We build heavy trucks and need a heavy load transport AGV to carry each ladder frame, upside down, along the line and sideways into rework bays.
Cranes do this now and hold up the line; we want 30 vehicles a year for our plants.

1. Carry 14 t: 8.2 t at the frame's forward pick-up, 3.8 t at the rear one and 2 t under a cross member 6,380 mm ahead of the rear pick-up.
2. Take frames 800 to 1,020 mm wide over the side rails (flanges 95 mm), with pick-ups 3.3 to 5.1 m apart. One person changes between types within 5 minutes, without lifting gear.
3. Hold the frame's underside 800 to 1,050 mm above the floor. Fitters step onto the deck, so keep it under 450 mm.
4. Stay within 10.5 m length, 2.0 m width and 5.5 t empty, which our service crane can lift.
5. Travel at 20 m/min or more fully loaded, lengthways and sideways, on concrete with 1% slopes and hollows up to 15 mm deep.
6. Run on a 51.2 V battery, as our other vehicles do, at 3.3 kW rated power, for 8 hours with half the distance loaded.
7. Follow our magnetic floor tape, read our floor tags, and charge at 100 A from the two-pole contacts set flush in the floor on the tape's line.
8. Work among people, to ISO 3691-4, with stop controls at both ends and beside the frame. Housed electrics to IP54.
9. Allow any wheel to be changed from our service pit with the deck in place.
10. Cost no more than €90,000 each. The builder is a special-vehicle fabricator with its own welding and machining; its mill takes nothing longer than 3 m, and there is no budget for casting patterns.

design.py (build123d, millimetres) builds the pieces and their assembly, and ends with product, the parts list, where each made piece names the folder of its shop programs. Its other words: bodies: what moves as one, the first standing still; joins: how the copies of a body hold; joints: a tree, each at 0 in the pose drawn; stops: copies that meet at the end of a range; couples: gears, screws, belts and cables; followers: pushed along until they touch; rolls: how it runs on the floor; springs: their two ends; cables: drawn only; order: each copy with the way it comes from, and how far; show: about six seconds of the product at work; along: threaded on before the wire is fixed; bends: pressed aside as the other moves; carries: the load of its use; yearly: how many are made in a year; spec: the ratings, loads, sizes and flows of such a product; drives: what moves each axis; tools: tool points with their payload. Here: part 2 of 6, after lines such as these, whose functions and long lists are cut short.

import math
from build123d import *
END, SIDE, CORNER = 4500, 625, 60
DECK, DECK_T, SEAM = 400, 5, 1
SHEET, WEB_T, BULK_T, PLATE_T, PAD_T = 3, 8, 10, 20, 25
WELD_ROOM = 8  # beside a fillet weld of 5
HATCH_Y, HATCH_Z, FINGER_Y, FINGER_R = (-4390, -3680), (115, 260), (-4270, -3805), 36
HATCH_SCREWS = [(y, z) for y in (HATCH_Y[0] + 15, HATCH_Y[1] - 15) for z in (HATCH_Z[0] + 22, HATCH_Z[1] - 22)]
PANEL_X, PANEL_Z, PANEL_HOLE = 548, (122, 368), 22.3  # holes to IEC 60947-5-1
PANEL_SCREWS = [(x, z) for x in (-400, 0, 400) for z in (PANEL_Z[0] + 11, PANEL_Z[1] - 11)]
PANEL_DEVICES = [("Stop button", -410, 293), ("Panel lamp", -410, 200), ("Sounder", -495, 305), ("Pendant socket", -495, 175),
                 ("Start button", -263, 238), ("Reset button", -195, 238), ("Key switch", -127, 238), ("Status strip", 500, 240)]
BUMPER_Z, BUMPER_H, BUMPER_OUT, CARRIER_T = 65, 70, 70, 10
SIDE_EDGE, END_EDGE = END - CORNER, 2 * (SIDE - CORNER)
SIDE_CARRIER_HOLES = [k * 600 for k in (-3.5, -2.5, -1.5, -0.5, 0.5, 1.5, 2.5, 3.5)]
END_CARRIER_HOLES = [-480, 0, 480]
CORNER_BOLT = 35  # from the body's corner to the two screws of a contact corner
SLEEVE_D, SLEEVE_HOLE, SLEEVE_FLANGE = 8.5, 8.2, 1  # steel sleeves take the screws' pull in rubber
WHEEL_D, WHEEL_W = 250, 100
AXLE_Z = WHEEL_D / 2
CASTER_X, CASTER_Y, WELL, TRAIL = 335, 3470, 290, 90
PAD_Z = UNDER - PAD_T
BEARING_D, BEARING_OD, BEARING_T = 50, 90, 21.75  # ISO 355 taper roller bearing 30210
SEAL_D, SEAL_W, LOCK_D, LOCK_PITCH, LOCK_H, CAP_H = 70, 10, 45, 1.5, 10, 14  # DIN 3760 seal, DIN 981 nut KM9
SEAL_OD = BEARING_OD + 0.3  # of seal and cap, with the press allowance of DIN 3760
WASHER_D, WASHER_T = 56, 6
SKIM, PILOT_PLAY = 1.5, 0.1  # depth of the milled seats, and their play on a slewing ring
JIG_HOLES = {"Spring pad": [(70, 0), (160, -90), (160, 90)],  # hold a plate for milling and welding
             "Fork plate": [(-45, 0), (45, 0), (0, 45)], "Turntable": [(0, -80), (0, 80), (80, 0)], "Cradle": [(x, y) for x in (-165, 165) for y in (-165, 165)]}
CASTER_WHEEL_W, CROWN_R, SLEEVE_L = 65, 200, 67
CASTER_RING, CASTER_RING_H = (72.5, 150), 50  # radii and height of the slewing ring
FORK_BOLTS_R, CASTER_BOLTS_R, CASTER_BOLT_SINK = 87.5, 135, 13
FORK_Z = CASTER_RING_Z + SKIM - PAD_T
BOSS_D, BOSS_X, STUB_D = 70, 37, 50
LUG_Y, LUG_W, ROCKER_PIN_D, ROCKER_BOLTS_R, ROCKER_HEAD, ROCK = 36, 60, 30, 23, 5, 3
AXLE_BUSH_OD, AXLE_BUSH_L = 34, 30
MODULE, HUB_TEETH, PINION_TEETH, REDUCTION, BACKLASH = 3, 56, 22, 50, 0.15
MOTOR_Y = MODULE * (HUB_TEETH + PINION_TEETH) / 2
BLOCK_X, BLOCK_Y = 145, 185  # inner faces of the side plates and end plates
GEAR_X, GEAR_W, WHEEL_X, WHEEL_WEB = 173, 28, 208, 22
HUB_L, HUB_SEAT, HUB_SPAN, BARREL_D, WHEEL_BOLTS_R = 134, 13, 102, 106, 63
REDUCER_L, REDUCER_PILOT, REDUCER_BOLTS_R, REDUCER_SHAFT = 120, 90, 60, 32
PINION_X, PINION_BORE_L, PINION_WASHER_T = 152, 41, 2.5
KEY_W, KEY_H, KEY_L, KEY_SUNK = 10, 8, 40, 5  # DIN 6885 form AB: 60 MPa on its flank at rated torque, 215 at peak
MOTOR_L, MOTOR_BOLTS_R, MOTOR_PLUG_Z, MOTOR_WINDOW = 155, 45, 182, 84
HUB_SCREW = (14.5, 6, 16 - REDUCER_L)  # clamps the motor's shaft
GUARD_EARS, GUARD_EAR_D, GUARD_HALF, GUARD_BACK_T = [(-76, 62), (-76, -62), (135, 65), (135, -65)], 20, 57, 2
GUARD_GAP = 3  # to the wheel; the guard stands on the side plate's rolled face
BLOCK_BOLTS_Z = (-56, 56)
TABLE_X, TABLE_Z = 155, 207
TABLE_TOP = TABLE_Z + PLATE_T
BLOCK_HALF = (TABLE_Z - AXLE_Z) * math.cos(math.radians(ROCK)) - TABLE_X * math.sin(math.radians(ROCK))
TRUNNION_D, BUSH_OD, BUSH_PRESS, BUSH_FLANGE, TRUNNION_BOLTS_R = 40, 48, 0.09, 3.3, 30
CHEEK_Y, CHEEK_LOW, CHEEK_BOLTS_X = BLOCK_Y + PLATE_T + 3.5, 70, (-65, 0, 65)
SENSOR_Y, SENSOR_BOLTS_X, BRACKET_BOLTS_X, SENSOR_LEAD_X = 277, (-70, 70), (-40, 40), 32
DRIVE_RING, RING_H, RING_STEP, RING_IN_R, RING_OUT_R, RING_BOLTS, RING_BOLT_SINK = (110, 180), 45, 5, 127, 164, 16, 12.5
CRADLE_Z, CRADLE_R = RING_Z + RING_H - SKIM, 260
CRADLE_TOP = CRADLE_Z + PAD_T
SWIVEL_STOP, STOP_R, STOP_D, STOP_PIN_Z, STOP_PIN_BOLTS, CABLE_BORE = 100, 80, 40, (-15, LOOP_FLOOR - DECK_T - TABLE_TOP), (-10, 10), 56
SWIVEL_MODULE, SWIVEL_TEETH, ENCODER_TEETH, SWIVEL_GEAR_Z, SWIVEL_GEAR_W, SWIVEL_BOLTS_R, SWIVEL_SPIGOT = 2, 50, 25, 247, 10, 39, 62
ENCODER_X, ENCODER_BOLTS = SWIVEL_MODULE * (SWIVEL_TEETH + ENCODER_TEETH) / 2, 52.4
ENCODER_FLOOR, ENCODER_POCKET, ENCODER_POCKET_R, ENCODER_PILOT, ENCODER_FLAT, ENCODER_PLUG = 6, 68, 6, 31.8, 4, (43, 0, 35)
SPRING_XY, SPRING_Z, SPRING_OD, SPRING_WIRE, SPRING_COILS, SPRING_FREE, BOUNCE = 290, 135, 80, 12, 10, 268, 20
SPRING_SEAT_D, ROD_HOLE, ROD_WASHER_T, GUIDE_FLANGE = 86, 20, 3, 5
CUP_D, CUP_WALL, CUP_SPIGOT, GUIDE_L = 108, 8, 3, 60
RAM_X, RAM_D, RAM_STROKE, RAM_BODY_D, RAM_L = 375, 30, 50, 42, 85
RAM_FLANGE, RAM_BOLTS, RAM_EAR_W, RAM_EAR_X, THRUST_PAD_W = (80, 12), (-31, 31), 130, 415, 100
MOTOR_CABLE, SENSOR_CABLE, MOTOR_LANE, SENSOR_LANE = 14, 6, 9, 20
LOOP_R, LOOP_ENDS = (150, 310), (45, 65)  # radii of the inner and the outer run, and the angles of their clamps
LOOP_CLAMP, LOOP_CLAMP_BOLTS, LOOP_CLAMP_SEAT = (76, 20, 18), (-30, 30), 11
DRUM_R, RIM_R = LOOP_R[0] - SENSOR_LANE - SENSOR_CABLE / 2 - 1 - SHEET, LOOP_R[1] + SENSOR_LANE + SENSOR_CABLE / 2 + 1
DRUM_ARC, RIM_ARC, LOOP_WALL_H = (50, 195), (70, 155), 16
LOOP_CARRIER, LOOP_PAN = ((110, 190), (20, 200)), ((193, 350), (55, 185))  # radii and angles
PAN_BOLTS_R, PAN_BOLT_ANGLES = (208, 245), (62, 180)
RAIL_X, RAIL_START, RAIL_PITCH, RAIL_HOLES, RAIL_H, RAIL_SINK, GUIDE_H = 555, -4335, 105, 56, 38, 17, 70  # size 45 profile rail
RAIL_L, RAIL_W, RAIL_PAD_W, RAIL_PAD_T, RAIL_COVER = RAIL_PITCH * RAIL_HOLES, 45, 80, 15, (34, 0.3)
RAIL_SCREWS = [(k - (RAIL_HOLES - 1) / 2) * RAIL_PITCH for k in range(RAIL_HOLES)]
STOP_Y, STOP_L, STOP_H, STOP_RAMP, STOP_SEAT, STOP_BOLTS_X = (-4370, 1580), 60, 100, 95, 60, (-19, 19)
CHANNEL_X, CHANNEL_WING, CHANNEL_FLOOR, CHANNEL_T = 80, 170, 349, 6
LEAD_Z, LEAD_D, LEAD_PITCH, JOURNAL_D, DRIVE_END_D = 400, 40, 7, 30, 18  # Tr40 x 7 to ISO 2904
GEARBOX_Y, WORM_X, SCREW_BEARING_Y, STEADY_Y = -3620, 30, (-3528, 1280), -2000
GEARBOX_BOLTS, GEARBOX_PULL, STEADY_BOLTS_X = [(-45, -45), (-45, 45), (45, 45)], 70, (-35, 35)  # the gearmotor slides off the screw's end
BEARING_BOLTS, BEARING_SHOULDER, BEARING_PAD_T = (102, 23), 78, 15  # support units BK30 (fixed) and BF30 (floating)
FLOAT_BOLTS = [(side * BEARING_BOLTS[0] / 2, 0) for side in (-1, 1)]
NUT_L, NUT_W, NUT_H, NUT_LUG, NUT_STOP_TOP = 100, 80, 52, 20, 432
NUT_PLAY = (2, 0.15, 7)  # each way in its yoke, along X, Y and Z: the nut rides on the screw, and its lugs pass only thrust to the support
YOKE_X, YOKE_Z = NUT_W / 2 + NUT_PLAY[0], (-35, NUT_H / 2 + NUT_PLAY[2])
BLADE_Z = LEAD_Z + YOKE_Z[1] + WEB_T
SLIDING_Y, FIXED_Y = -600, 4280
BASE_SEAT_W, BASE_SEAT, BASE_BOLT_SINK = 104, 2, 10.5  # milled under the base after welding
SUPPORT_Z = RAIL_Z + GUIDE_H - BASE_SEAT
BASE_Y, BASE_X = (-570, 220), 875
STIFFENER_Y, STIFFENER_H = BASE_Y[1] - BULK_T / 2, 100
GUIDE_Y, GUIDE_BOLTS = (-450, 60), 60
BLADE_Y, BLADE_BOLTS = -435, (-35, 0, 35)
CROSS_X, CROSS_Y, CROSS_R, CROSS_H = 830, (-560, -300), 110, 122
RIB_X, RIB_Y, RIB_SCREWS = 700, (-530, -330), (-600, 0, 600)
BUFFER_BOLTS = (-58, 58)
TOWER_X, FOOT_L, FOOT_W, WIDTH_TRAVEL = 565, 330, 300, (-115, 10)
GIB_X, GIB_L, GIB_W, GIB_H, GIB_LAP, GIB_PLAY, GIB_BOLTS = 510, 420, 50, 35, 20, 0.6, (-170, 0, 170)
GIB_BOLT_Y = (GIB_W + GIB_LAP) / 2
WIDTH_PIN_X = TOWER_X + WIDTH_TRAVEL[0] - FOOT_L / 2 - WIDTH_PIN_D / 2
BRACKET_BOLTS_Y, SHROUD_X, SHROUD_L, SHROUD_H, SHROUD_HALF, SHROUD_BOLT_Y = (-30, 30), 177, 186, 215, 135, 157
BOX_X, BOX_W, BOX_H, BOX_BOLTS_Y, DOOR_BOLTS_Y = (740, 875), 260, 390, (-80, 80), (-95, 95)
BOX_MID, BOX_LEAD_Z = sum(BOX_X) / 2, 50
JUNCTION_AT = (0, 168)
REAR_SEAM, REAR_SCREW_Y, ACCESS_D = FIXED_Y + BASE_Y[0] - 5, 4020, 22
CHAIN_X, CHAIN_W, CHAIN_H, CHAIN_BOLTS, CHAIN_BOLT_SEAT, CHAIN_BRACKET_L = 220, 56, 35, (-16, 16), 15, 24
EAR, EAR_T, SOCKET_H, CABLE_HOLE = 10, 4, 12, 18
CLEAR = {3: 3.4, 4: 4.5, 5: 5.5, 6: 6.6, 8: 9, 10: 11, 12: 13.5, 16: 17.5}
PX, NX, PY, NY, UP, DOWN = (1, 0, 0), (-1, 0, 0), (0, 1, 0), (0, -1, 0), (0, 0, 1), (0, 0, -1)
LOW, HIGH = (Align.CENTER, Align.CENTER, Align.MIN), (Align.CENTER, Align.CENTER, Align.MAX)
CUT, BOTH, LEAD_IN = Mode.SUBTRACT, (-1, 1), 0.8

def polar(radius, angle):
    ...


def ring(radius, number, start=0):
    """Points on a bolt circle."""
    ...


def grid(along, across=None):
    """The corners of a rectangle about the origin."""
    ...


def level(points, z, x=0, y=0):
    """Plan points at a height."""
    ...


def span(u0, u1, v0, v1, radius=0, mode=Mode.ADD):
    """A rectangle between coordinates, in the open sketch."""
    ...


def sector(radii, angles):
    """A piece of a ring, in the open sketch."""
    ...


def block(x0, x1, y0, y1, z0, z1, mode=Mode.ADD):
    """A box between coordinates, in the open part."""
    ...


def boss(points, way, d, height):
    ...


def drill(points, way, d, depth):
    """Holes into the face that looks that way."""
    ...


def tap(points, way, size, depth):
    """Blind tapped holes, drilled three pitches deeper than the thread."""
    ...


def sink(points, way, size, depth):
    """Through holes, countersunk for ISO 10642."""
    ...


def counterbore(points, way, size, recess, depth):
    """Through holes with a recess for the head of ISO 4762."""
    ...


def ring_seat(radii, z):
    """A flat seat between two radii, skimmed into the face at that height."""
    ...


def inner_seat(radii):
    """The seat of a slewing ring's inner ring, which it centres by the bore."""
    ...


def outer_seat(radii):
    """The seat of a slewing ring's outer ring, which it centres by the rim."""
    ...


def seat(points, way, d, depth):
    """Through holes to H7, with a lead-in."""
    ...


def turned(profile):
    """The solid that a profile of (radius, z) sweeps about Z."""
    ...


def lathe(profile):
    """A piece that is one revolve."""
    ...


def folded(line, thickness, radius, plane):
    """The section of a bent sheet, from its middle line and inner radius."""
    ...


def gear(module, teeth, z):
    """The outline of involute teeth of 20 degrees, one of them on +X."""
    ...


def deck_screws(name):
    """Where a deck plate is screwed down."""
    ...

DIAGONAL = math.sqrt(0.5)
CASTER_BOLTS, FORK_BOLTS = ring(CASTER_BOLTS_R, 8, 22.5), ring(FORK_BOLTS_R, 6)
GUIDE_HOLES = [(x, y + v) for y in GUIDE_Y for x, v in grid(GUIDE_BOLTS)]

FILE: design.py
def make_side_hatch():
    with BuildPart() as hatch:
        with BuildSketch(Plane.YZ):
            span(*HATCH_Y, *HATCH_Z, 5)
            with Locations(*[(y, sum(HATCH_Z) / 2) for y in FINGER_Y]):
                Circle(FINGER_R, mode=CUT)
            span(*FINGER_Y, *HATCH_Z)  # leaves two half-round grips
            with Locations(*HATCH_SCREWS):
                Circle(CLEAR[5] / 2, mode=CUT)
        extrude(amount=SHEET)
    return hatch.part


def make_end_panel():
    with BuildPart() as panel:
        with BuildSketch(Plane.XZ):
            span(-PANEL_X, PANEL_X, *PANEL_Z, 5)
            with Locations(*[(x, z) for _, x, z in PANEL_DEVICES]):
                Circle(PANEL_HOLE / 2, mode=CUT)
            with Locations(*PANEL_SCREWS):
                Circle(CLEAR[5] / 2, mode=CUT)
        extrude(amount=SHEET)
    return panel.part


DOVETAIL = [(0, -14), (CARRIER_T, -18), (CARRIER_T, 18), (0, 14)]


def carrier(length, holes):
    with BuildPart() as bar:
        with BuildSketch(Plane.XZ):
            Polygon(*DOVETAIL, align=None)
        extrude(amount=length / 2, both=True)
        sink([(CARRIER_T, y, 0) for y in holes], PX, 6, CARRIER_T)
    return bar.part


def make_side_carrier():
    return carrier(SIDE_EDGE - 2 * SEAM, SIDE_CARRIER_HOLES)


def make_end_carrier():
    return carrier(END_EDGE - 2 * SEAM, END_CARRIER_HOLES)


def bumper_section(dovetail):
    """The hollow rubber profile; the switching strip lies behind its face."""
    with BuildSketch(Plane.XZ) as section:
        span(0, BUMPER_OUT, -BUMPER_H / 2, BUMPER_H / 2)
        fillet(section.vertices().group_by(Axis.X)[-1], 14)
        if dovetail:
            Polygon(*DOVETAIL, align=None, mode=CUT)
        span(CARRIER_T + 6, BUMPER_OUT - 6, 6 - BUMPER_H / 2, BUMPER_H / 2 - 6, 8, CUT)
    return section.sketch


def contact_edge(length):
    with BuildPart() as edge:
        extrude(bumper_section(True), length / 2, both=True)
    return edge.part


def make_side_contact_edge():
    return contact_edge(SIDE_EDGE)


def make_end_contact_edge():
    return contact_edge(END_EDGE)


CORNER_BOLTS = [((0, -CORNER_BOLT, 0), NX), ((-CORNER_BOLT, 0, 0), NY)]


def make_contact_corner():
    section = bumper_section(False)
    with BuildPart() as corner:
        revolve(section, Axis.Z, 90)
        extrude(section, CORNER, dir=NY)
        extrude(Rot(0, 0, 90) * section, CORNER, dir=NX)
        for point, way in CORNER_BOLTS:
            drill([point], way, 6, CARRIER_T)
    return corner.part


def make_rail_stop():
    with BuildPart() as stop:
        with BuildSketch(Plane.YZ):
            Polygon((-STOP_RAMP, 0), (STOP_L / 2, 0), (STOP_L / 2, STOP_H + STOP_L / 2), (-STOP_RAMP, STOP_H - STOP_RAMP), align=None)
        extrude(amount=RAIL_PAD_W / 2, both=True)
        drill([(x, 0, STOP_SEAT) for x in STOP_BOLTS_X], UP, CLEAR[12], STOP_SEAT)
        drill([(x, 0, STOP_SEAT) for x in STOP_BOLTS_X], DOWN, 20, STOP_H)
    return stop.part


# ---------------------------------------------------------------- bearing set of the wheel hubs

TAPER_BORE = 50  # bore
TAPER_OD = 90  # outside diameter
TAPER_T = 21.75  # width in all, back to back
TAPER_B = 20  # width of the inner ring
TAPER_CW = 17  # width of the outer ring
TAPER_RI = 1.5  # inner ring: corner radius at the back, smallest
TAPER_RO = 1.5  # outer ring: corner radius at the back, smallest
TAPER_ROLLER = 9.4  # roller diameter, middle
TAPER_N = 20  # rollers
TAPER_ANGLE = 15.996  # outer raceway from the axis
TAPER_LEAN = 14.12  # roller axis from the shaft's axis
TAPER_APEX = -127.99  # height where the cones meet
TAPER_S = 143.474  # from there to the roller's middle


def make_taper_outer_ring():
    slope = math.tan(math.radians(TAPER_ANGLE))
    with BuildPart() as ring:
        Cylinder(TAPER_OD / 2, TAPER_CW, align=(Align.CENTER, Align.CENTER, Align.MIN))
        fillet(ring.edges().filter_by(GeomType.CIRCLE).sort_by(Axis.Z)[0], TAPER_RO)
        Cone(0.04 - TAPER_APEX * slope, 0.04 + (TAPER_CW - TAPER_APEX) * slope, TAPER_CW, align=(Align.CENTER, Align.CENTER, Align.MIN), mode=Mode.SUBTRACT)
    return ring.part


def make_taper_inner_ring():
    half = math.radians(TAPER_ANGLE - TAPER_LEAN)  # the roller's own taper
    slope = math.tan(math.radians(TAPER_LEAN) - half)
    long = 0.68 * TAPER_B
    low, high = TAPER_T - 0.87 * TAPER_B, TAPER_T - 0.19 * TAPER_B  # the raceway lies between two ribs
    r_low, r_high = (low - TAPER_APEX) * slope + 0.05, (high - TAPER_APEX) * slope + 0.05
    cage = (TAPER_BORE + TAPER_OD) / 4 + 0.2 * TAPER_ROLLER
    flare = 0.41 * TAPER_B * math.tan(math.radians(TAPER_LEAN))
    with BuildPart() as ring:
        with Locations((0, 0, (low + high) / 2)):
            Cone(cage - flare, cage + flare, 0.82 * TAPER_B)
            Cone(cage - flare - 0.12 * TAPER_ROLLER, cage + flare - 0.12 * TAPER_ROLLER, 0.82 * TAPER_B, mode=Mode.SUBTRACT)
        with Locations(*[Rot(0, 0, 360 * k / TAPER_N) * Pos(0, 0, TAPER_APEX) * Rot(0, TAPER_LEAN, 0) * Pos(0, 0, TAPER_S) for k in range(TAPER_N)]):
            Cone((TAPER_S - long / 2) * math.tan(half), (TAPER_S + long / 2) * math.tan(half), long)
        with BuildSketch(Plane.XZ):
            Polygon((TAPER_BORE / 2, TAPER_T - TAPER_B), (r_low + 0.12 * TAPER_ROLLER, TAPER_T - TAPER_B), (r_low + 0.12 * TAPER_ROLLER, low), (r_low, low), (r_high, high),
                    (r_high + 0.35 * TAPER_ROLLER, high), (r_high + 0.35 * TAPER_ROLLER, TAPER_T), (TAPER_BORE / 2, TAPER_T), align=None)
        revolve(axis=Axis.Z)
        fillet(ring.edges().filter_by(GeomType.CIRCLE).group_by(Axis.Z)[-1].sort_by(SortBy.RADIUS)[0], TAPER_RI)
    return ring.part


def make_shaft_seal():
    r, out = SEAL_D / 2, SEAL_OD / 2
    return lathe([(r + 1, 0), (out, 0), (out, SEAL_W, 0.8), (out - 2, SEAL_W), (out - 2, 2), (r + 3.5, 2), (r + 3.5, 8.5), (r + 1, 8.5), (r, 7), (r + 1, 4)])


def make_lock_nut():
    with BuildPart() as nut:
        add(turned([(LOCK_D / 2, 0), (28, 0), (32.5, 2.5), (32.5, LOCK_H), (LOCK_D / 2, LOCK_H)]))
        with PolarLocations(32.5, 4):
            Box(5, 6, 2 * LOCK_H, mode=CUT)
    return nut.part


def make_sealing_cap():
    r = SEAL_OD / 2
    return lathe([(0, 0), (0, -2), (r - 2, -2), (r - 2, -CAP_H), (r, -CAP_H, 0.8), (r, 0)])


def make_end_washer():
    with BuildPart() as washer:
        Cylinder(WASHER_D / 2, WASHER_T, align=LOW)
        Hole(CLEAR[12] / 2)
    return washer.part


def spindle(first, reach):
    """The profile of a bearing spindle from its seal's shoulder outward: seats to m6, relief and lock nut thread."""
    nut = first + reach
    return [(SEAL_D / 2, first, 1), (BEARING_D / 2 + 0.01, first), (BEARING_D / 2 + 0.01, nut - 3, 1), (LOCK_D / 2 - 1.2, nut - 3), (LOCK_D / 2 - 1.2, nut + 1),
            (LOCK_D / 2, nut + 1), (LOCK_D / 2, nut + LOCK_H + 1.5, 1)]


def bearing_bore(length, first, reach):
    """The profile of the bore round that spindle, from its outer end inward: seats to R7, as the cups of wheel hubs have them."""
    r, shoulder = BEARING_OD / 2 - 0.03, BEARING_OD / 2 - 5
    return [(r, length, 1), (r, first + reach - BEARING_T), (shoulder, first + reach - BEARING_T), (shoulder, first + BEARING_T), (r, first + BEARING_T), (r, 0, 1)]


# ---------------------------------------------------------------- caster

STUB_END = BOSS_X + 2 * SLEEVE_L - 0.5
CASTER_AXLE_PROFILE = [(0, -STUB_END), (STUB_D / 2 - 0.02, -STUB_END, 1), (STUB_D / 2 - 0.02, -BOSS_X), (BOSS_D / 2, -BOSS_X, 1),
                       (BOSS_D / 2, BOSS_X, 1), (STUB_D / 2 - 0.02, BOSS_X), (STUB_D / 2 - 0.02, STUB_END, 1), (0, STUB_END)]
PIN_L, PIN_R = 2 * (LUG_Y + PLATE_T) + 2, ROCKER_PIN_D / 2 - 0.02
ROCKER_PIN_PROFILE = [(0, -ROCKER_HEAD), (LUG_W / 2, -ROCKER_HEAD, 1), (LUG_W / 2, 0), (PIN_R, 0), (PIN_R, PIN_L, 1.5), (0, PIN_L)]
ROCKER_BOLTS = ring(ROCKER_BOLTS_R, 2, 90)
CASTER_RIM, CASTER_BEARING_R = WHEEL_D / 2 - 20, 45


def race(radii, height, gap):
    """The four-point raceway between the rings of a slewing ring."""
    r, z = sum(radii) / 2 + gap, height / 2
    return [(r, z - 8), (r + 7, z), (r, z + 8)]


def inner_ring(radii, height):
    r, top = sum(radii) / 2, height - RING_STEP
    return turned([(radii[0], 0, 0.3), (r, 0), *race(radii, height, 0), (r, top), (radii[0], top)])


def outer_ring(radii, height):
    r = sum(radii) / 2 + 0.06
    return turned([(radii[1], RING_STEP), (radii[1], height, 0.3), (r, height), *race(radii, height, 0.06)[::-1], (r, RING_STEP)])


def make_caster_inner_ring():
    with BuildPart() as inner:
        add(inner_ring(CASTER_RING, CASTER_RING_H))
        drill(level(FORK_BOLTS, 0), DOWN, 12, 24)
    return inner.part


def make_caster_outer_ring():
    with BuildPart() as outer:
        add(outer_ring(CASTER_RING, CASTER_RING_H))
        counterbore(level(CASTER_BOLTS, RING_STEP), DOWN, 12, CASTER_BOLT_SINK, CASTER_RING_H)
    return outer.part


def make_fork_plate():
    with BuildPart() as plate:
        with BuildSketch():
            Circle(110)
            span(-LUG_W / 2 - 8, LUG_W / 2 + 8, 0, TRAIL + LUG_Y + PLATE_T + 10, 15)
        extrude(amount=PAD_T)
        ring_seat(inner_seat(CASTER_RING), PAD_T)
        drill(level(FORK_BOLTS, 0), DOWN, CLEAR[12], PAD_T)
        drill(level(JIG_HOLES["Fork plate"], 0), DOWN, CLEAR[6], PAD_T)
    return plate.part


def make_fork_lug():
    with BuildPart() as lug:
        with BuildSketch(Plane.XZ) as side:
            span(-LUG_W / 2, LUG_W / 2, -35, FORK_Z - AXLE_Z)
            fillet(side.vertices().group_by(Axis.Y)[0], 20)
        extrude(amount=PLATE_T / 2, both=True)
        seat([(0, -PLATE_T / 2, 0)], NY, ROCKER_PIN_D, PLATE_T)
        drill([(x, -PLATE_T / 2, z) for x, z in ROCKER_BOLTS], NY, 6, PLATE_T)
    return lug.part


def make_fork_stop():
    with BuildPart() as stop:
        Box(LUG_W, 2 * LUG_Y, PLATE_T, align=LOW)
    return stop.part


def make_caster_axle():
    with BuildPart() as axle:
        add(turned(CASTER_AXLE_PROFILE))
        drill([(BOSS_D / 2, 0, 0)], PX, AXLE_BUSH_OD, BOSS_D)
        for end in BOTH:
            tap([(0, 0, end * STUB_END)], (0, 0, end), 12, 27)
    return axle.part


def wrapped_bush(bore, outside, length):
    return lathe([(bore / 2 + 0.02, 0), (outside / 2, 0), (outside / 2, length), (bore / 2 + 0.02, length)])


def make_axle_bush():
    return wrapped_bush(ROCKER_PIN_D, AXLE_BUSH_OD, AXLE_BUSH_L)


def make_rocker_pin():
    with BuildPart() as pin:
        add(turned(ROCKER_PIN_PROFILE))
        drill(level(ROCKER_BOLTS, -ROCKER_HEAD), DOWN, CLEAR[6], ROCKER_HEAD)
    return pin.part


def make_caster_wheel_tread():
    half = CASTER_WHEEL_W / 2
    edge = WHEEL_D / 2 - CROWN_R + math.sqrt(CROWN_R ** 2 - half ** 2)
    with BuildPart() as tread:
        with BuildSketch(Plane.XZ):
            with BuildLine():
                Polyline((edge, half), (CASTER_RIM, half), (CASTER_RIM, -half), (edge, -half))
                ThreePointArc((edge, -half), (WHEEL_D / 2, 0), (edge, half))
            make_face()
        revolve(axis=Axis.Z)
    return tread.part


def make_caster_wheel_centre():
    half = [(CASTER_BEARING_R + 0.05, CASTER_WHEEL_W / 2), (57, CASTER_WHEEL_W / 2), (57, 8), (CASTER_RIM - 10, 8), (CASTER_RIM - 10, CASTER_WHEEL_W / 2), (CASTER_RIM, CASTER_WHEEL_W / 2)]
    return lathe([*[(r, -z) for r, z in half], *half[::-1]])


def make_caster_wheel_bearings():
    half = [(STUB_D / 2, SLEEVE_L / 2), (31, SLEEVE_L / 2), (31, CASTER_WHEEL_W / 2), (CASTER_BEARING_R, CASTER_WHEEL_W / 2)]
    return lathe([*[(r, -z) for r, z in half], *half[::-1]])


# ---------------------------------------------------------------- drive unit

HALF_AXLE = [(40, BLOCK_X), (SEAL_D / 2 - 0.02, BLOCK_X), *[(r - 0.02 * (r == SEAL_D / 2), *rest) for r, *rest in spindle(GEAR_X + HUB_SEAT, HUB_SPAN)]]
AXLE_END = HALF_AXLE[-1][1]
DRIVE_AXLE_PROFILE = [(0, -AXLE_END), *[(r, -z, *c) for r, z, *c in HALF_AXLE[::-1]], *HALF_AXLE, (0, AXLE_END)]
HUB_TIP, PINION_TIP = MODULE * (HUB_TEETH + 2) / 2, MODULE * (PINION_TEETH + 2) / 2
HUB_PROFILE = [(HUB_TIP, 0), (HUB_TIP, GEAR_W), (75, GEAR_W), (75, WHEEL_X - GEAR_X), (BARREL_D / 2 - 0.03, WHEEL_X - GEAR_X), (BARREL_D / 2 - 0.03, HUB_L, 1.5),
               *bearing_bore(HUB_L, HUB_SEAT, HUB_SPAN)]
PINION_L = GEAR_X + GEAR_W - PINION_X
PINION_PROFILE = [(27, 0, 1), (27, PINION_L - GEAR_W), (PINION_TIP, PINION_L - GEAR_W), (PINION_TIP, PINION_L), (21, PINION_L, 0.5), (21, PINION_BORE_L),
                  (REDUCER_SHAFT / 2, PINION_BORE_L), (REDUCER_SHAFT / 2, 0, 0.5)]
PINION_KEYWAY = REDUCER_SHAFT / 2 + 3.3  # DIN 6885
ROCK_BUSH_PROFILE = [((BUSH_OD + BUSH_PRESS) / 2, -PLATE_T, 0.8), ((BUSH_OD + BUSH_PRESS) / 2, 0), (31, 0), (31, BUSH_FLANGE, 0.5), (TRUNNION_D / 2, BUSH_FLANGE, 1), (TRUNNION_D / 2, -PLATE_T, 0.5)]
TRUNNION_L, TRUNNION_HEAD = CHEEK_Y + PAD_T - BLOCK_Y, 8
TRUNNION_R = (TRUNNION_D - BUSH_PRESS - 0.09) / 2  # the bush closes by its press
TRUNNION_PROFILE = [(0, -TRUNNION_L), (TRUNNION_R, -TRUNNION_L, 1.5), (TRUNNION_R, 0), (40, 0), (40, TRUNNION_HEAD, 1), (0, TRUNNION_HEAD)]
SWIVEL_TIP, ENCODER_TIP, SWIVEL_HUB = SWIVEL_MODULE * (SWIVEL_TEETH + 2) / 2, SWIVEL_MODULE * (ENCODER_TEETH + 2) / 2, SWIVEL_GEAR_Z - TABLE_TOP
SWIVEL_GEAR_PROFILE = [(SWIVEL_SPIGOT / 2 - 0.02, -6, 0.5), (SWIVEL_SPIGOT / 2 - 0.02, 0), (46, 0, 0.5), (46, SWIVEL_HUB), (SWIVEL_TIP, SWIVEL_HUB),
                       (SWIVEL_TIP, SWIVEL_HUB + SWIVEL_GEAR_W), (CABLE_BORE / 2, SWIVEL_HUB + SWIVEL_GEAR_W, 1.5), (CABLE_BORE / 2, -6, 1.5)]
ENCODER_HUB_R, ENCODER_HUB_TOP = 15, 21
ENCODER_SET_Z = (SWIVEL_GEAR_W + ENCODER_HUB_TOP) / 2
ENCODER_PINION_PROFILE = [(ENCODER_TIP, 0), (ENCODER_TIP, SWIVEL_GEAR_W), (ENCODER_HUB_R, SWIVEL_GEAR_W), (ENCODER_HUB_R, ENCODER_HUB_TOP, 0.5), (5, ENCODER_HUB_TOP, 0.5), (5, 0, 0.5)]
CUP_FLOOR_PROFILE = [(33, -GUIDE_L, 1), (33, -18), (CUP_D / 2, -18, 1), (CUP_D / 2, -CUP_SPIGOT), (CUP_D / 2 - CUP_WALL - 0.3, -CUP_SPIGOT), (CUP_D / 2 - CUP_WALL - 0.3, 0, 1),
                     (BUSH_OD / 2, 0, 0.5), (BUSH_OD / 2, -GUIDE_L, 1)]
GUIDE_BUSH_PROFILE = [((BUSH_OD + BUSH_PRESS) / 2, -GUIDE_L, 0.8), ((BUSH_OD + BUSH_PRESS) / 2, 0), (27.5, 0), (27.5, GUIDE_FLANGE, 1),  # the flange centres the spring and is the bump stop
                      (TRUNNION_D / 2, GUIDE_FLANGE, 0.5), (TRUNNION_D / 2, -GUIDE_L, 1)]
SPRING_TOP = PAD_Z + SKIM
ROD_SHOULDER, ROD_END = SPRING_Z + GUIDE_FLANGE + BOUNCE - SPRING_TOP, SPRING_Z - GUIDE_L - BOUNCE - SPRING_TOP
GUIDE_ROD_PROFILE = [(0, ROD_END), (TRUNNION_D / 2 - 0.3, ROD_END, 1.5), (TRUNNION_D / 2 - 0.3, ROD_SHOULDER), (25, ROD_SHOULDER, 0.5), (25, 0, 0.5), (0, 0)]


def make_drive_axle():
    return lathe(DRIVE_AXLE_PROFILE)


def toothed(profile, module, teeth, z, width):
    """A turned blank with teeth cut between z and z + width."""
    gaps = Face(Wire.make_circle(module * (teeth + 4) / 2, Plane.XY.offset(z)), [gear(module, teeth, z)])
    with BuildPart() as wheel:
        add(turned(profile))
        extrude(gaps, width, dir=UP, mode=CUT)
    return wheel.part


def make_wheel_hub():
    with BuildPart() as hub:
        add(toothed(HUB_PROFILE, MODULE, HUB_TEETH, 0, GEAR_W))
        drill(level(ring(WHEEL_BOLTS_R, 6), WHEEL_X - GEAR_X), UP, 12, WHEEL_X - GEAR_X)
    return hub.part


def make_drive_pinion():
    with BuildPart() as pinion:
        add(toothed(PINION_PROFILE, MODULE, PINION_TEETH, PINION_L - GEAR_W, GEAR_W))
        block(0, PINION_KEYWAY, -KEY_W / 2, KEY_W / 2, 0, PINION_BORE_L, CUT)
    return pinion.part


def make_drive_wheel_tread():
    r = WHEEL_D / 2
    return lathe([(r - 20, 0), (r, 0, 4), (r, WHEEL_W, 4), (r - 20, WHEEL_W)])


def make_drive_wheel_centre():
    r = WHEEL_D / 2 - 20
    with BuildPart() as centre:
        add(turned([(BARREL_D / 2, 0, 1), (r, 0), (r, WHEEL_W), (r - 12, WHEEL_W), (r - 16, WHEEL_WEB), (BARREL_D / 2, WHEEL_WEB)]))
        drill(level(ring(WHEEL_BOLTS_R, 6), WHEEL_WEB), UP, CLEAR[12], WHEEL_WEB)
    return centre.part


def make_side_plate():
    with BuildPart() as plate:
        with BuildSketch():
            Rectangle(2 * BLOCK_Y, 2 * BLOCK_HALF)
            with Locations((-MOTOR_Y, 0)):  # the other wheel's motor is unscrewed through this window, backs into it and drops out
                RectangleRounded(MOTOR_WINDOW, MOTOR_WINDOW, 10, mode=CUT)
        extrude(amount=PLATE_T)
        seat([(0, 0, 0)], DOWN, SEAL_D, PLATE_T)
        seat([(MOTOR_Y, 0, 0)], DOWN, REDUCER_PILOT, PLATE_T)
        drill(level(ring(REDUCER_BOLTS_R, 4, 45), PLATE_T, MOTOR_Y), UP, CLEAR[8], PLATE_T)
        drill(level(GUARD_EARS, PLATE_T), UP, 5, PLATE_T)
        for end in BOTH:
            tap([(end * BLOCK_Y, z, PLATE_T / 2) for z in BLOCK_BOLTS_Z], (end, 0, 0), 12, 18)
    return plate.part


def make_window_plug():
    with BuildPart() as bung:
        with BuildSketch():
            RectangleRounded(MOTOR_WINDOW + 0.6, MOTOR_WINDOW + 0.6, 10.3)
        extrude(amount=-WEB_T)
    return bung.part


def make_block_end_plate():
    with BuildPart() as plate:
        with BuildSketch():
            RectangleRounded(2 * (BLOCK_X + 30), 144, 5)
            span(SENSOR_LEAD_X - 14, SENSOR_LEAD_X + 14, 42, 100, 8, CUT)
        extrude(amount=PLATE_T)
        seat([(0, 0, PLATE_T)], UP, BUSH_OD, PLATE_T)
        drill([(side * (BLOCK_X + PLATE_T / 2), z, PLATE_T) for side in BOTH for z in BLOCK_BOLTS_Z], UP, CLEAR[12], PLATE_T)
    return plate.part


def make_cheek():
    top, low = TABLE_Z - AXLE_Z, CHEEK_LOW - AXLE_Z
    with BuildPart() as cheek:
        with BuildSketch():
            Polygon((-60, low), (60, low), (90, 45), (90, top), (-90, top), (-90, 45), align=None)
        extrude(amount=PAD_T)
        seat([(0, 0, PAD_T)], UP, TRUNNION_D, PAD_T)
        drill([(SENSOR_LEAD_X, MOTOR_PLUG_Z - AXLE_Z, PAD_T)], UP, CABLE_HOLE, PAD_T)
        drill(level(ring(TRUNNION_BOLTS_R, 3, 90), PAD_T), UP, 8, PAD_T)
        tap([(x, top, PAD_T / 2) for x in CHEEK_BOLTS_X], PY, 12, 23)
        tap([(x, low, PAD_T / 2) for x in BRACKET_BOLTS_X], NY, 6, 13)
    return cheek.part


def make_rock_bush():
    return lathe(ROCK_BUSH_PROFILE)


def make_trunnion():
    with BuildPart() as pin:
        add(turned(TRUNNION_PROFILE))
        drill(level(ring(TRUNNION_BOLTS_R, 3, 90), TRUNNION_HEAD), UP, CLEAR[8], TRUNNION_HEAD)
    return pin.part


def guard_outline(wall):
    """The room round hub and pinion and a wall about it, in the open sketch."""
    Circle(HUB_TIP + 2 + wall)
    span(0, MOTOR_Y + GUARD_HALF + wall, -GUARD_HALF - wall, GUARD_HALF + wall, 20 + wall)


def make_gear_guard():
    depth = WHEEL_X - GUARD_GAP - BLOCK_X - PLATE_T - GUARD_BACK_T
    with BuildPart() as guard:
        for wall, height, mode in ((3, depth, Mode.ADD), (0, depth - 2, CUT)):
            with BuildSketch():
                guard_outline(wall)
            extrude(amount=height, mode=mode)
            if wall:
                boss(level(GUARD_EARS, 0), UP, GUARD_EAR_D, 5)
        drill([(0, 0, depth)], UP, 152, 2)
        drill(level(GUARD_EARS, 5), UP, CLEAR[5], 5)
    return guard.part


def make_guard_back():  # closes the guard where it stands past the side plate
    with BuildPart() as back:
        with BuildSketch():
            guard_outline(1.5)
            with Locations(*GUARD_EARS):
                Circle(GUARD_EAR_D / 2)
                Circle(CLEAR[5] / 2, mode=CUT)
            Circle(SEAL_D / 2 + 1, mode=CUT)
            with Locations((MOTOR_Y, 0)):  # round the pinion and the reducer's screws
                RectangleRounded(103, 103, 9, mode=CUT)
        extrude(amount=GUARD_BACK_T)
    return back.part


def make_reducer_case():
    with BuildPart() as case:
        Cylinder(48, REDUCER_L - 16, align=HIGH)
        for z, width in ((-16, 100), (-REDUCER_L, 90)):
            with BuildSketch(Plane.XY.offset(z)):
                RectangleRounded(width, width, 6)
            extrude(amount=16)
        add(turned([(0, 0), (REDUCER_PILOT / 2 - 0.01, 0), (REDUCER_PILOT / 2 - 0.01, 5, 0.8), (0, 5)]))
        drill([(0, 0, 5)], UP, 40.1, 65)
        drill([(0, 0, -REDUCER_L)], DOWN, 44.1, REDUCER_L - 60)
        drill([(0, 0, -REDUCER_L)], DOWN, 70, 5)
        drill([HUB_SCREW], NY, 10, 45)
        drill(level(ring(REDUCER_BOLTS_R, 4, 45), 0), UP, 8, 16)
        drill(level(ring(MOTOR_BOLTS_R, 4, 45), -REDUCER_L), DOWN, 6, 13)
    return case.part


REDUCER_TIP = PINION_X - BLOCK_X + PINION_BORE_L - 0.5
KEY_AT = Plane((REDUCER_SHAFT / 2 - KEY_SUNK, 0, REDUCER_TIP), x_dir=UP, z_dir=PX).location


def make_pinion_key():
    with BuildPart() as key:
        with BuildSketch():
            SlotOverall(2 * KEY_L, KEY_W)
            span(0, 2 * KEY_L, -KEY_W, KEY_W, mode=CUT)
        extrude(amount=KEY_H)
    return key.part

def make_reducer_output():
    shoulder = PINION_X - BLOCK_X
    with BuildPart() as shaft:
        add(turned([(0, -60), (20, -60), (20, shoulder), (REDUCER_SHAFT / 2, shoulder), (REDUCER_SHAFT / 2, REDUCER_TIP, 0.5), (0, REDUCER_TIP)]))
        add(KEY_AT * make_pinion_key(), mode=CUT)
        drill([(0, 0, REDUCER_TIP)], UP, 10, 24)
    return shaft.part


def make_reducer_input():
    with BuildPart() as hub:
        add(turned([(9.5, 6 - REDUCER_L), (22, 6 - REDUCER_L), (22, -60.5), (0, -60.5), (0, 37 - REDUCER_L), (9.5, 37 - REDUCER_L)]))
        block(0, 22, -0.75, 0.75, -REDUCER_L, 24 - REDUCER_L, CUT)
        block(0, 22, -22, 22, 23 - REDUCER_L, 24 - REDUCER_L, CUT)
        drill([HUB_SCREW], NY, 9, 20)
        drill([HUB_SCREW], PY, CLEAR[5], HUB_SCREW[1])
        drill([HUB_SCREW], PY, 5, 25)
    return hub.part


def parallel_key(width, length):
    with BuildPart() as key:
        with BuildSketch():
            SlotOverall(length, width)
        extrude(amount=width)
    return key.part


def make_parallel_key():
    return parallel_key(6, 32)


MOTOR_PLUG = (-18, MOTOR_PLUG_Z - AXLE_Z, -120)


def make_wheel_motor_case():
    with BuildPart() as case:
        with BuildSketch():
            RectangleRounded(80, 80, 4)
        extrude(amount=-MOTOR_L)
        with Locations(*level(grid(80), -10)):
            Box(30, 30, MOTOR_L, align=HIGH, mode=CUT)
        boss([(0, 0, 0)], UP, 69.98, 3)
        block(MOTOR_PLUG[0], 14, 39, MOTOR_PLUG[1] + 8, MOTOR_PLUG[2] - 14, MOTOR_PLUG[2] + 14)  # socket for power, brake and encoder
        drill([(0, 0, 3)], UP, 25.1, 103)
        drill(level(ring(MOTOR_BOLTS_R, 4, 45), 0), UP, CLEAR[6], 10)
    return case.part


def make_wheel_motor_rotor():
    return lathe([(0, -100), (12.5, -100), (12.5, 4), (9.5, 4), (9.5, 35, 0.8), (0, 35)])


def make_turntable():
    with BuildPart() as table:
        with BuildSketch() as plan:
            Rectangle(2 * TABLE_X, 2 * (CHEEK_Y + PAD_T + 5))
            chamfer(plan.vertices(), 55)
            with Locations((-STOP_R, 0)):
                Circle(STOP_D / 2 + 0.2, mode=CUT)
        extrude(amount=PLATE_T)
        ring_seat(inner_seat(DRIVE_RING), PLATE_T)
        seat([(0, 0, PLATE_T)], UP, SWIVEL_SPIGOT, PLATE_T)
        drill(level(ring(RING_IN_R, RING_BOLTS, 180 / RING_BOLTS), PLATE_T), UP, CLEAR[12], PLATE_T)
        drill([(x, end * (CHEEK_Y + PAD_T / 2), PLATE_T) for x in CHEEK_BOLTS_X for end in BOTH], UP, CLEAR[12], PLATE_T)
        drill(level(ring(SWIVEL_BOLTS_R, 3) + JIG_HOLES["Turntable"], PLATE_T), UP, CLEAR[6], PLATE_T)
    return table.part


def make_slewing_inner_ring():
    with BuildPart() as inner:
        add(inner_ring(DRIVE_RING, RING_H))
        drill(level(ring(RING_IN_R, RING_BOLTS, 180 / RING_BOLTS), 0), DOWN, 12, 24)
    return inner.part


def make_slewing_outer_ring():
    with BuildPart() as outer:
        add(outer_ring(DRIVE_RING, RING_H))
        drill(level(ring(RING_OUT_R, RING_BOLTS, 180 / RING_BOLTS), RING_H), UP, 12, 24)
    return outer.part


def make_swivel_stop_pin():
    with BuildPart() as pin:
        boss([(0, 0, STOP_PIN_Z[0])], UP, STOP_D, STOP_PIN_Z[1] - STOP_PIN_Z[0])
        tap([(x, 0, STOP_PIN_Z[1]) for x in STOP_PIN_BOLTS], UP, 5, 14)
    return pin.part


def make_loop_clamp():
    _, width, height = LOOP_CLAMP
    with BuildPart() as clamp:
        Box(*LOOP_CLAMP, align=LOW)
        for x, d in ((MOTOR_LANE, MOTOR_CABLE), (SENSOR_LANE, SENSOR_CABLE)):
            drill([(side * x, width / 2, height / 2) for side in BOTH], PY, d + 0.2, width)
        counterbore([(x, 0, height) for x in LOOP_CLAMP_BOLTS], UP, 5, height - LOOP_CLAMP_SEAT, height)
    return clamp.part


def clamp_place(run, hand=1):
    """The clamp at the end of the inner (0) or the outer (1) run."""
    return Rot(0, 0, hand * LOOP_ENDS[run]) * Pos(LOOP_R[run], -hand * LOOP_CLAMP[1] / 2)


def clamp_bolts(run, z):
    return [(clamp_place(run) * Pos(x, 0, z)).position for x in LOOP_CLAMP_BOLTS]


PAN_BOLTS = [polar(r, angle) for r in PAN_BOLTS_R for angle in PAN_BOLT_ANGLES]


def make_loop_carrier():
    (inner, outer), (start, _) = LOOP_CARRIER
    with BuildPart() as plate:
        with BuildSketch():
            sector(*LOOP_CARRIER)
            Polygon((STOP_R - STOP_D / 2, -CABLE_BORE / 2), (LOOP_R[0] - 10, -CABLE_BORE / 2), polar(outer, start), polar(inner + 5, 60), align=None)  # the arm to the stop pin
        extrude(amount=DECK_T / 2, both=True)
        drill([(STOP_R + x, 0, DECK_T / 2) for x in STOP_PIN_BOLTS], UP, CLEAR[5], DECK_T)
        drill(clamp_bolts(0, DECK_T / 2), UP, 5, DECK_T)
    return plate.part


def make_loop_pan():
    with BuildPart() as pan:
        with BuildSketch():
            sector(*LOOP_PAN)
        extrude(amount=WEB_T / 2, both=True)
        drill(level(PAN_BOLTS, WEB_T / 2), UP, CLEAR[5], WEB_T)
        drill(clamp_bolts(1, WEB_T / 2), UP, 5, WEB_T)
    return pan.part


def loop_wall(radius, angles):
    with BuildPart() as wall:
        with BuildSketch():
            sector((radius, radius + SHEET), (0, angles[1] - angles[0]))
        extrude(amount=LOOP_WALL_H / 2, both=True)
    return wall.part


def make_loop_drum():
    return loop_wall(DRUM_R, DRUM_ARC)


def make_loop_rim():
    return loop_wall(RIM_R, RIM_ARC)


def make_swivel_gear():
    with BuildPart() as wheel:
        add(toothed(SWIVEL_GEAR_PROFILE, SWIVEL_MODULE, SWIVEL_TEETH, SWIVEL_HUB, SWIVEL_GEAR_W))
        tap(level(ring(SWIVEL_BOLTS_R, 3), 0), DOWN, 6, 12)
    return wheel.part


def make_encoder_pinion():
    with BuildPart() as pinion:
        add(toothed(ENCODER_PINION_PROFILE, SWIVEL_MODULE, ENCODER_TEETH, 0, SWIVEL_GEAR_W))
        drill([(ENCODER_HUB_R, 0, ENCODER_SET_Z)], PX, 5, 14)
    return pinion.part


def make_encoder_case():
    with BuildPart() as case:
        with BuildSketch():
            RectangleRounded(63.5, 63.5, 5)
        extrude(amount=6)
        boss([(0, 0, 6)], UP, 58, 38)
        boss([(0, 0, 0)], DOWN, 31.75, 4)
        boss([ENCODER_PLUG], NX, 14, 16)
        drill([(0, 0, -4)], DOWN, 10.1, 24)
        drill(level(grid(ENCODER_BOLTS), 6), UP, CLEAR[5], 6)
    return case.part


def make_encoder_shaft():
    with BuildPart() as shaft:
        add(turned([(0, -26), (5, -26, 0.5), (5, 20), (0, 20)]))
        block(ENCODER_FLAT, 5, -5, 5, -26, -8, CUT)
    return shaft.part


def make_cradle():  # 260 MPa in the arms if the unit bottoms and lifts the loaded end
    sweep_angle = SWIVEL_STOP - math.degrees(1.5 / STOP_R)
    with BuildPart() as cradle:
        with BuildSketch():
            for angle in (45, 135):
                SlotCenterToCenter(2 * SPRING_XY / DIAGONAL, 150, rotation=angle)
            Circle(CRADLE_R)
            RectangleRounded(2 * RAM_EAR_X, RAM_EAR_W, 30)
            with Locations(*[(side * RAM_X, 0) for side in BOTH]):
                Circle(RAM_BODY_D / 2 + 0.5, mode=CUT)
            Circle(CABLE_BORE / 2 + 7, mode=CUT)
            SlotArc(Edge.make_circle(STOP_R, start_angle=180 - sweep_angle, end_angle=180 + sweep_angle), STOP_D + 3, mode=CUT)
            with Locations(*grid(2 * SPRING_XY)):
                Circle(CUP_D / 2 - CUP_WALL, mode=CUT)
        extrude(amount=PAD_T)
        ring_seat(outer_seat(DRIVE_RING), 0)
        with BuildSketch(Plane.XY.offset(ENCODER_FLOOR)):
            with Locations((ENCODER_X, 0)):
                RectangleRounded(ENCODER_POCKET, ENCODER_POCKET, ENCODER_POCKET_R)
        extrude(amount=PAD_T, mode=CUT)
        seat([(ENCODER_X, 0, 0)], DOWN, ENCODER_PILOT, ENCODER_FLOOR)
        drill(level(grid(ENCODER_BOLTS), ENCODER_FLOOR, ENCODER_X), UP, 5, ENCODER_FLOOR)
        counterbore(level(ring(RING_OUT_R, RING_BOLTS, 180 / RING_BOLTS), PAD_T), UP, 12, RING_BOLT_SINK, PAD_T)
        tap(sorted({(-x, round(hand * y, 3), PAD_T) for x, y in PAN_BOLTS for hand in BOTH}), UP, 5, 13)  # the pan goes on either side
        tap([(side * RAM_X, y, PAD_T) for side in BOTH for y in RAM_BOLTS], UP, 6, 16)
        drill(level(JIG_HOLES["Cradle"], 0), DOWN, CLEAR[6], PAD_T)
    return cradle.part


CUP_L = CRADLE_Z - SPRING_Z + CUP_SPIGOT


def make_spring_cup():
    return lathe([(CUP_D / 2 - CUP_WALL, 0), (CUP_D / 2, 0), (CUP_D / 2, CUP_L), (CUP_D / 2 - CUP_WALL, CUP_L)])


def make_cup_floor():
    return lathe(CUP_FLOOR_PROFILE)


def make_guide_bush():
    return lathe(GUIDE_BUSH_PROFILE)


def make_guide_rod():
    with BuildPart() as rod:
        add(turned(GUIDE_ROD_PROFILE))
        tap([(0, 0, 0)], UP, 16, 28)
        tap([(0, 0, ROD_END)], DOWN, 12, 47)
    return rod.part


def make_suspension_spring():
    with BuildPart() as spring:
        Cylinder(SPRING_OD / 2, SPRING_TOP - SPRING_Z, align=LOW)
        Hole(SPRING_OD / 2 - SPRING_WIRE)
    return spring.part


RAM_FLOOR, RAM_COLLAR = 12 - RAM_L, (33, 4)  # the bore's floor, from the flange's seat; the plunger's stop ring


def make_ram_barrel():
    length, thickness = RAM_FLANGE
    with BuildPart() as body:
        with BuildSketch():
            RectangleRounded(RAM_BODY_D + 4, length, 10)
        extrude(amount=thickness)
        add(turned([(0, -RAM_L), (RAM_BODY_D / 2, -RAM_L, 1), (RAM_BODY_D / 2, 0), (0, 0)]))
        drill([(0, 0, thickness)], UP, RAM_D + 0.1, thickness - RAM_FLOOR)
        drill([(0, 0, RAM_FLOOR)], DOWN, RAM_COLLAR[0] + 1, RAM_STROKE + RAM_COLLAR[1])
        drill([(0, 0, -RAM_L)], DOWN, 8.8, RAM_L)  # port G1/8 to ISO 228
        drill([(0, y, thickness) for y in RAM_BOLTS], UP, CLEAR[6], thickness)
    return body.part


def make_ram_plunger():
    (d, height), foot, top = RAM_COLLAR, RAM_FLOOR + RAM_STROKE / 2, PAD_Z - CRADLE_TOP
    return lathe([(0, foot), (d / 2, foot), (d / 2, foot + height), (RAM_D / 2, foot + height), (RAM_D / 2, top, 3), (0, top)])


def make_sensor_bracket():
    with BuildPart() as bracket:
        with BuildSketch():
            span(-55, 55, CHEEK_Y, SENSOR_Y, 5)
            span(-90, 90, SENSOR_Y - 22, SENSOR_Y + 22, 5)
            with Locations((-SENSOR_LEAD_X, SENSOR_Y)):
                Circle(10, mode=CUT)
            with Locations(*[(x, SENSOR_Y) for x in SENSOR_BOLTS_X]):
                Circle(CLEAR[5] / 2, mode=CUT)
            with Locations(*[(x, CHEEK_Y + PAD_T / 2) for x in BRACKET_BOLTS_X]):
                Circle(CLEAR[6] / 2, mode=CUT)
        extrude(amount=-DECK_T)
    return bracket.part


def make_guide_sensor():
    with BuildPart() as sensor:
        Box(180, 44, 30, align=HIGH)
        fillet(sensor.edges().filter_by(Axis.Z), 4)
        boss([(-SENSOR_LEAD_X, 0, 0)], UP, 14, 16)
        drill([(x, 0, 0) for x in SENSOR_BOLTS_X], UP, 5, 10)
    return sensor.part


# ---------------------------------------------------------------- support slide

def make_profile_rail():
    with BuildPart() as rail:
        with BuildSketch(Plane.XZ):
            span(-RAIL_W / 2, RAIL_W / 2, 0, RAIL_H)
            for side in BOTH:
                span(side * 17, side * 30, 12, 26, mode=CUT)
            span(-RAIL_COVER[0] / 2, RAIL_COVER[0] / 2, RAIL_H - RAIL_COVER[1], RAIL_H, mode=CUT)
        extrude(amount=RAIL_L / 2, both=True)
        drill([(0, y, RAIL_H) for y in RAIL_SCREWS], UP, 14, RAIL_H)
        drill([(0, y, RAIL_H) for y in RAIL_SCREWS], UP, 20, RAIL_SINK)
    return rail.part


def make_rail_cover_strip():
    with BuildPart() as strip:
        Box(RAIL_COVER[0], RAIL_L, RAIL_COVER[1], align=HIGH)
    return strip.part


def make_rail_block():
    with BuildPart() as slider:
        with BuildSketch(Plane.XZ):
            span(-43, 43, 9.5, GUIDE_H)
            span(-17.05, 17.05, 0, 30, mode=CUT)
            span(-22.55, 22.55, 25.95, RAIL_H + 0.05, mode=CUT)
            span(-23, 23, 0, 13, mode=CUT)
        extrude(amount=70, both=True)
        drill(level(grid(GUIDE_BOLTS), GUIDE_H), UP, 10, 17)
    return slider.part


SLEEVE_HALF, FLOAT_W = 30, 16  # the fixed bearing's inner part with its spacers and lock nut; the floating bearing 6206
THREAD_Y = (SCREW_BEARING_Y[0] + SLEEVE_HALF, SCREW_BEARING_Y[1] - FLOAT_W / 2)


def make_lead_screw():
    start, step, end = GEARBOX_Y - 30, THREAD_Y[0] - 2 * SLEEVE_HALF - 2, THREAD_Y[1] + FLOAT_W + 5
    with BuildPart() as screw:
        add(turned([(0, start), (DRIVE_END_D / 2, start, 0.8), (DRIVE_END_D / 2, step), (JOURNAL_D / 2, step, 1), (JOURNAL_D / 2, THREAD_Y[0]), (LEAD_D / 2, THREAD_Y[0], 1),
                    (LEAD_D / 2, THREAD_Y[1], 1), (JOURNAL_D / 2, THREAD_Y[1]), (JOURNAL_D / 2, end, 1), (0, end)]))
        with BuildSketch(Plane.YZ.offset(DRIVE_END_D / 2 - 3.5)):
            with Locations((0, GEARBOX_Y)):
                SlotOverall(32, 6, rotation=90)
        extrude(amount=4, mode=CUT)
    return screw.part


def make_lead_nut():
    with BuildPart() as nut:
        Box(NUT_W, NUT_L, NUT_H)
        Box(NUT_W + 2 * BULK_T, NUT_LUG, NUT_LUG)
        drill([(0, NUT_L / 2, 0)], PY, LEAD_D + 0.1, NUT_L)
    return nut.part


def make_yoke_cheek():
    half, (low, high) = NUT_LUG / 2 + NUT_PLAY[1], YOKE_Z
    with BuildPart() as cheek:
        with BuildSketch(Plane.YZ) as side:
            span(-NUT_L / 2, NUT_L / 2, low, high)
            span(-half, half, low, NUT_LUG, mode=CUT)
            chamfer(side.vertices().group_by(Axis.Y)[0], 3)
        extrude(amount=BULK_T / 2, both=True)
    return cheek.part


def make_yoke_roof():
    with BuildPart() as roof:
        Box(2 * (YOKE_X + BULK_T + WELD_ROOM), NUT_L, WEB_T, align=HIGH)
    return roof.part


def make_nut_blade():
    with BuildPart() as blade:
        Box(15, NUT_L, SUPPORT_Z - BLADE_Z, align=LOW)
        tap([(0, y, SUPPORT_Z - BLADE_Z) for y in BLADE_BOLTS], UP, 8, 24)
    return blade.part


def support_unit(length, bore, holes):
    floor = CHANNEL_FLOOR - LEAD_Z
    with BuildPart() as housing:
        with BuildSketch(Plane.XZ):
            span(-64, 64, floor, floor + BEARING_SHOULDER)
            span(-38, 38, floor, floor + 89)
            Circle(bore / 2, mode=CUT)
        extrude(amount=length / 2, both=True)
        drill(level(holes, floor), DOWN, CLEAR[10], BEARING_SHOULDER)
    return housing.part


def make_screw_bearing_housing():
    return support_unit(45, 44.1, grid(*BEARING_BOLTS))


def make_floating_bearing_housing():
    return support_unit(32, 62.05, FLOAT_BOLTS)


def make_floating_bearing():
    return lathe([(JOURNAL_D / 2, -FLOAT_W / 2), (31, -FLOAT_W / 2, 1), (31, FLOAT_W / 2, 1), (JOURNAL_D / 2, FLOAT_W / 2)])


def make_screw_bearing_inner():
    return lathe([(JOURNAL_D / 2, -SLEEVE_HALF), (25, -SLEEVE_HALF), (25, -22.6), (22, -22.6), (22, 22.6), (25, 22.6), (25, SLEEVE_HALF), (JOURNAL_D / 2, SLEEVE_HALF)])


STEADY = (100, 25, 42)  # length, thickness, height


def make_screw_steady():
    with BuildPart() as steady:
        with BuildSketch(Plane.XZ):
            span(-STEADY[0] / 2, STEADY[0] / 2, 0, STEADY[2])
            with Locations((0, LEAD_Z - CHANNEL_FLOOR)):
                Circle(LEAD_D / 2 + 0.2, mode=CUT)
        extrude(amount=STEADY[1] / 2, both=True)
        tap([(x, 0, 0) for x in STEADY_BOLTS_X], DOWN, 8, 22)
    return steady.part


SLIDE_PLUG = (WORM_X, 22, -170)


def make_slide_gearmotor_case():
    floor = CHANNEL_FLOOR - LEAD_Z
    with BuildPart() as case:
        block(-40, WORM_X + 27, -30, 30, floor, 39)
        fillet(case.edges().filter_by(Axis.Y).group_by(Axis.Z)[-1], 12)
        block(-62, 66, -55, 55, floor, floor + 6)
        with BuildSketch(Plane.XY.offset(floor)):
            span(WORM_X - 30, WORM_X + 30, -30, 30, 7)
        extrude(amount=-150)
        drill([(0, 30, 0)], PY, 30.1, 60)
        drill([(WORM_X, 30, SLIDE_PLUG[2])], PY, 18, 8)
        drill(level(GEARBOX_BOLTS, floor + 6), UP, CLEAR[6], 6)
    return case.part


def make_slide_gearmotor_output():
    with BuildPart() as sleeve:
        add(turned([(DRIVE_END_D / 2, -32), (18, -32), (18, -30.05), (15, -30.05), (15, 30.05), (18, 30.05), (18, 32), (DRIVE_END_D / 2, 32)]))
        block(0, DRIVE_END_D / 2 + 2.8, -3, 3, -32, 32, CUT)
    return sleeve.part


SWITCH_IN = CHANNEL_X + CHANNEL_T - YOKE_X - BULK_T - 3  # 3 from the yoke's side, set by its thread


def make_limit_switch():
    with BuildPart() as switch:
        Cylinder(6, SWITCH_IN, align=HIGH)
        with BuildSketch():
            RegularPolygon(8.5, 6, major_radius=False)
        extrude(amount=4)
        boss([(0, 0, 4)], UP, 12, 20)
    return switch.part


# ---------------------------------------------------------------- supports

GIB_Y = FOOT_W / 2 + GIB_PLAY - GIB_LAP
GIB_HOLES = [(side * GIB_X + x, end * (GIB_Y + GIB_BOLT_Y)) for side in BOTH for end in BOTH for x in GIB_BOLTS]


def make_support_base():
    with BuildPart() as base:
        with BuildSketch() as plan:
            span(-CROSS_X - 10, CROSS_X + 10, BASE_Y[0], CROSS_Y[1] + 10)
            fillet(plan.vertices().group_by(Axis.Y)[0], CROSS_R + 10)
            span(-RAIL_X - 65, RAIL_X + 65, *BASE_Y)
            span(-BOX_X[0], BOX_X[0], -BASE_Y[1], BASE_Y[1], 15)
            span(-BASE_X, BASE_X, -BOX_W / 2, BOX_W / 2, 5)
            for side in BOTH:
                span(side * 60, side * 470, RIB_Y[0] + 30, RIB_Y[1] - 30, 30, CUT)
        extrude(amount=PLATE_T)
        for side in BOTH:
            block(side * RAIL_X - BASE_SEAT_W / 2, side * RAIL_X + BASE_SEAT_W / 2, *BASE_Y, 0, BASE_SEAT, CUT)
        counterbore([(side * RAIL_X + x, y, PLATE_T) for side in BOTH for x, y in GUIDE_HOLES], UP, 10, BASE_BOLT_SINK, PLATE_T)
        drill([(0, BLADE_Y + y, PLATE_T) for y in BLADE_BOLTS], UP, CLEAR[8], PLATE_T)
        drill(level(GIB_HOLES, PLATE_T), UP, 10, PLATE_T)
        sink([(0, y, 0) for y in BRACKET_BOLTS_Y], DOWN, 10, PLATE_T)
        drill([(side * WIDTH_PIN_X, 0, PLATE_T) for side in BOTH], UP, 10, PLATE_T)
        drill([(side * SHROUD_X, end * SHROUD_BOLT_Y, PLATE_T) for side in BOTH for end in BOTH], UP, 5, PLATE_T)
        drill(level(ears("Junction box"), PLATE_T, *JUNCTION_AT), UP, 5, PLATE_T)
        drill([(side * BOX_MID, y, PLATE_T) for side in BOTH for y in BOX_BOLTS_Y], UP, CLEAR[8], PLATE_T)
        drill(level(deck_screws("rear"), PLATE_T, y=-FIXED_Y), UP, ACCESS_D, PLATE_T)
        for y, way in zip(BASE_Y, (NY, PY)):
            tap([(side * RAIL_X + x, y, PLATE_T / 2) for side in BOTH for x in BUFFER_BOLTS], way, 6, 13)
    return base.part


def make_base_rib():
    with BuildPart() as rib:
        with BuildSketch(Plane.XZ):
            span(-RIB_X, RIB_X, 0, CROSS_H)
        extrude(amount=BULK_T / 2, both=True)
        tap([(x, 0, CROSS_H) for x in RIB_SCREWS], UP, 5, 11)
    return rib.part


def make_base_stiffener():
    with BuildPart() as stiffener:
        Box(2 * RIB_X, BULK_T, STIFFENER_H, align=LOW)
        tap([(CHAIN_X + x, 0, STIFFENER_H) for x in CHAIN_BOLTS], UP, 5, 8)
    return stiffener.part


CROSS_LINE = [(side * (CROSS_X - SHEET / 2), y) for side in BOTH for y in (CROSS_Y[0] + SHEET / 2, CROSS_Y[1] - SHEET)[::side]]


def make_cross_cover_wall():
    with BuildPart() as wall:
        extrude(folded(CROSS_LINE, SHEET, CROSS_R - SHEET, Plane.XY), CROSS_H - SEAM)
    return wall.part


def make_cross_cover_back():
    with BuildPart() as back:
        block(-CROSS_X, CROSS_X, CROSS_Y[1] - SHEET, CROSS_Y[1], 0, CROSS_H - SEAM)
    return back.part


def make_cross_cover_lid():
    with BuildPart() as lid:
        with BuildSketch() as plan:
            span(-CROSS_X, CROSS_X, *CROSS_Y)
            fillet(plan.vertices().group_by(Axis.Y)[0], CROSS_R)
            with Locations(*[(x, y) for x in RIB_SCREWS for y in RIB_Y]):
                Circle(CLEAR[5] / 2, mode=CUT)
        extrude(amount=SHEET)
    return lid.part


def make_rail_buffer():
    with BuildPart() as buffer:
        with BuildSketch(Plane.XZ):
            span(-75, 75, -35, 14, 10)
            with Locations(*[(x, 0) for x in BUFFER_BOLTS]):
                Circle(SLEEVE_HOLE / 2, mode=CUT)
        extrude(amount=PLATE_T)
    return buffer.part
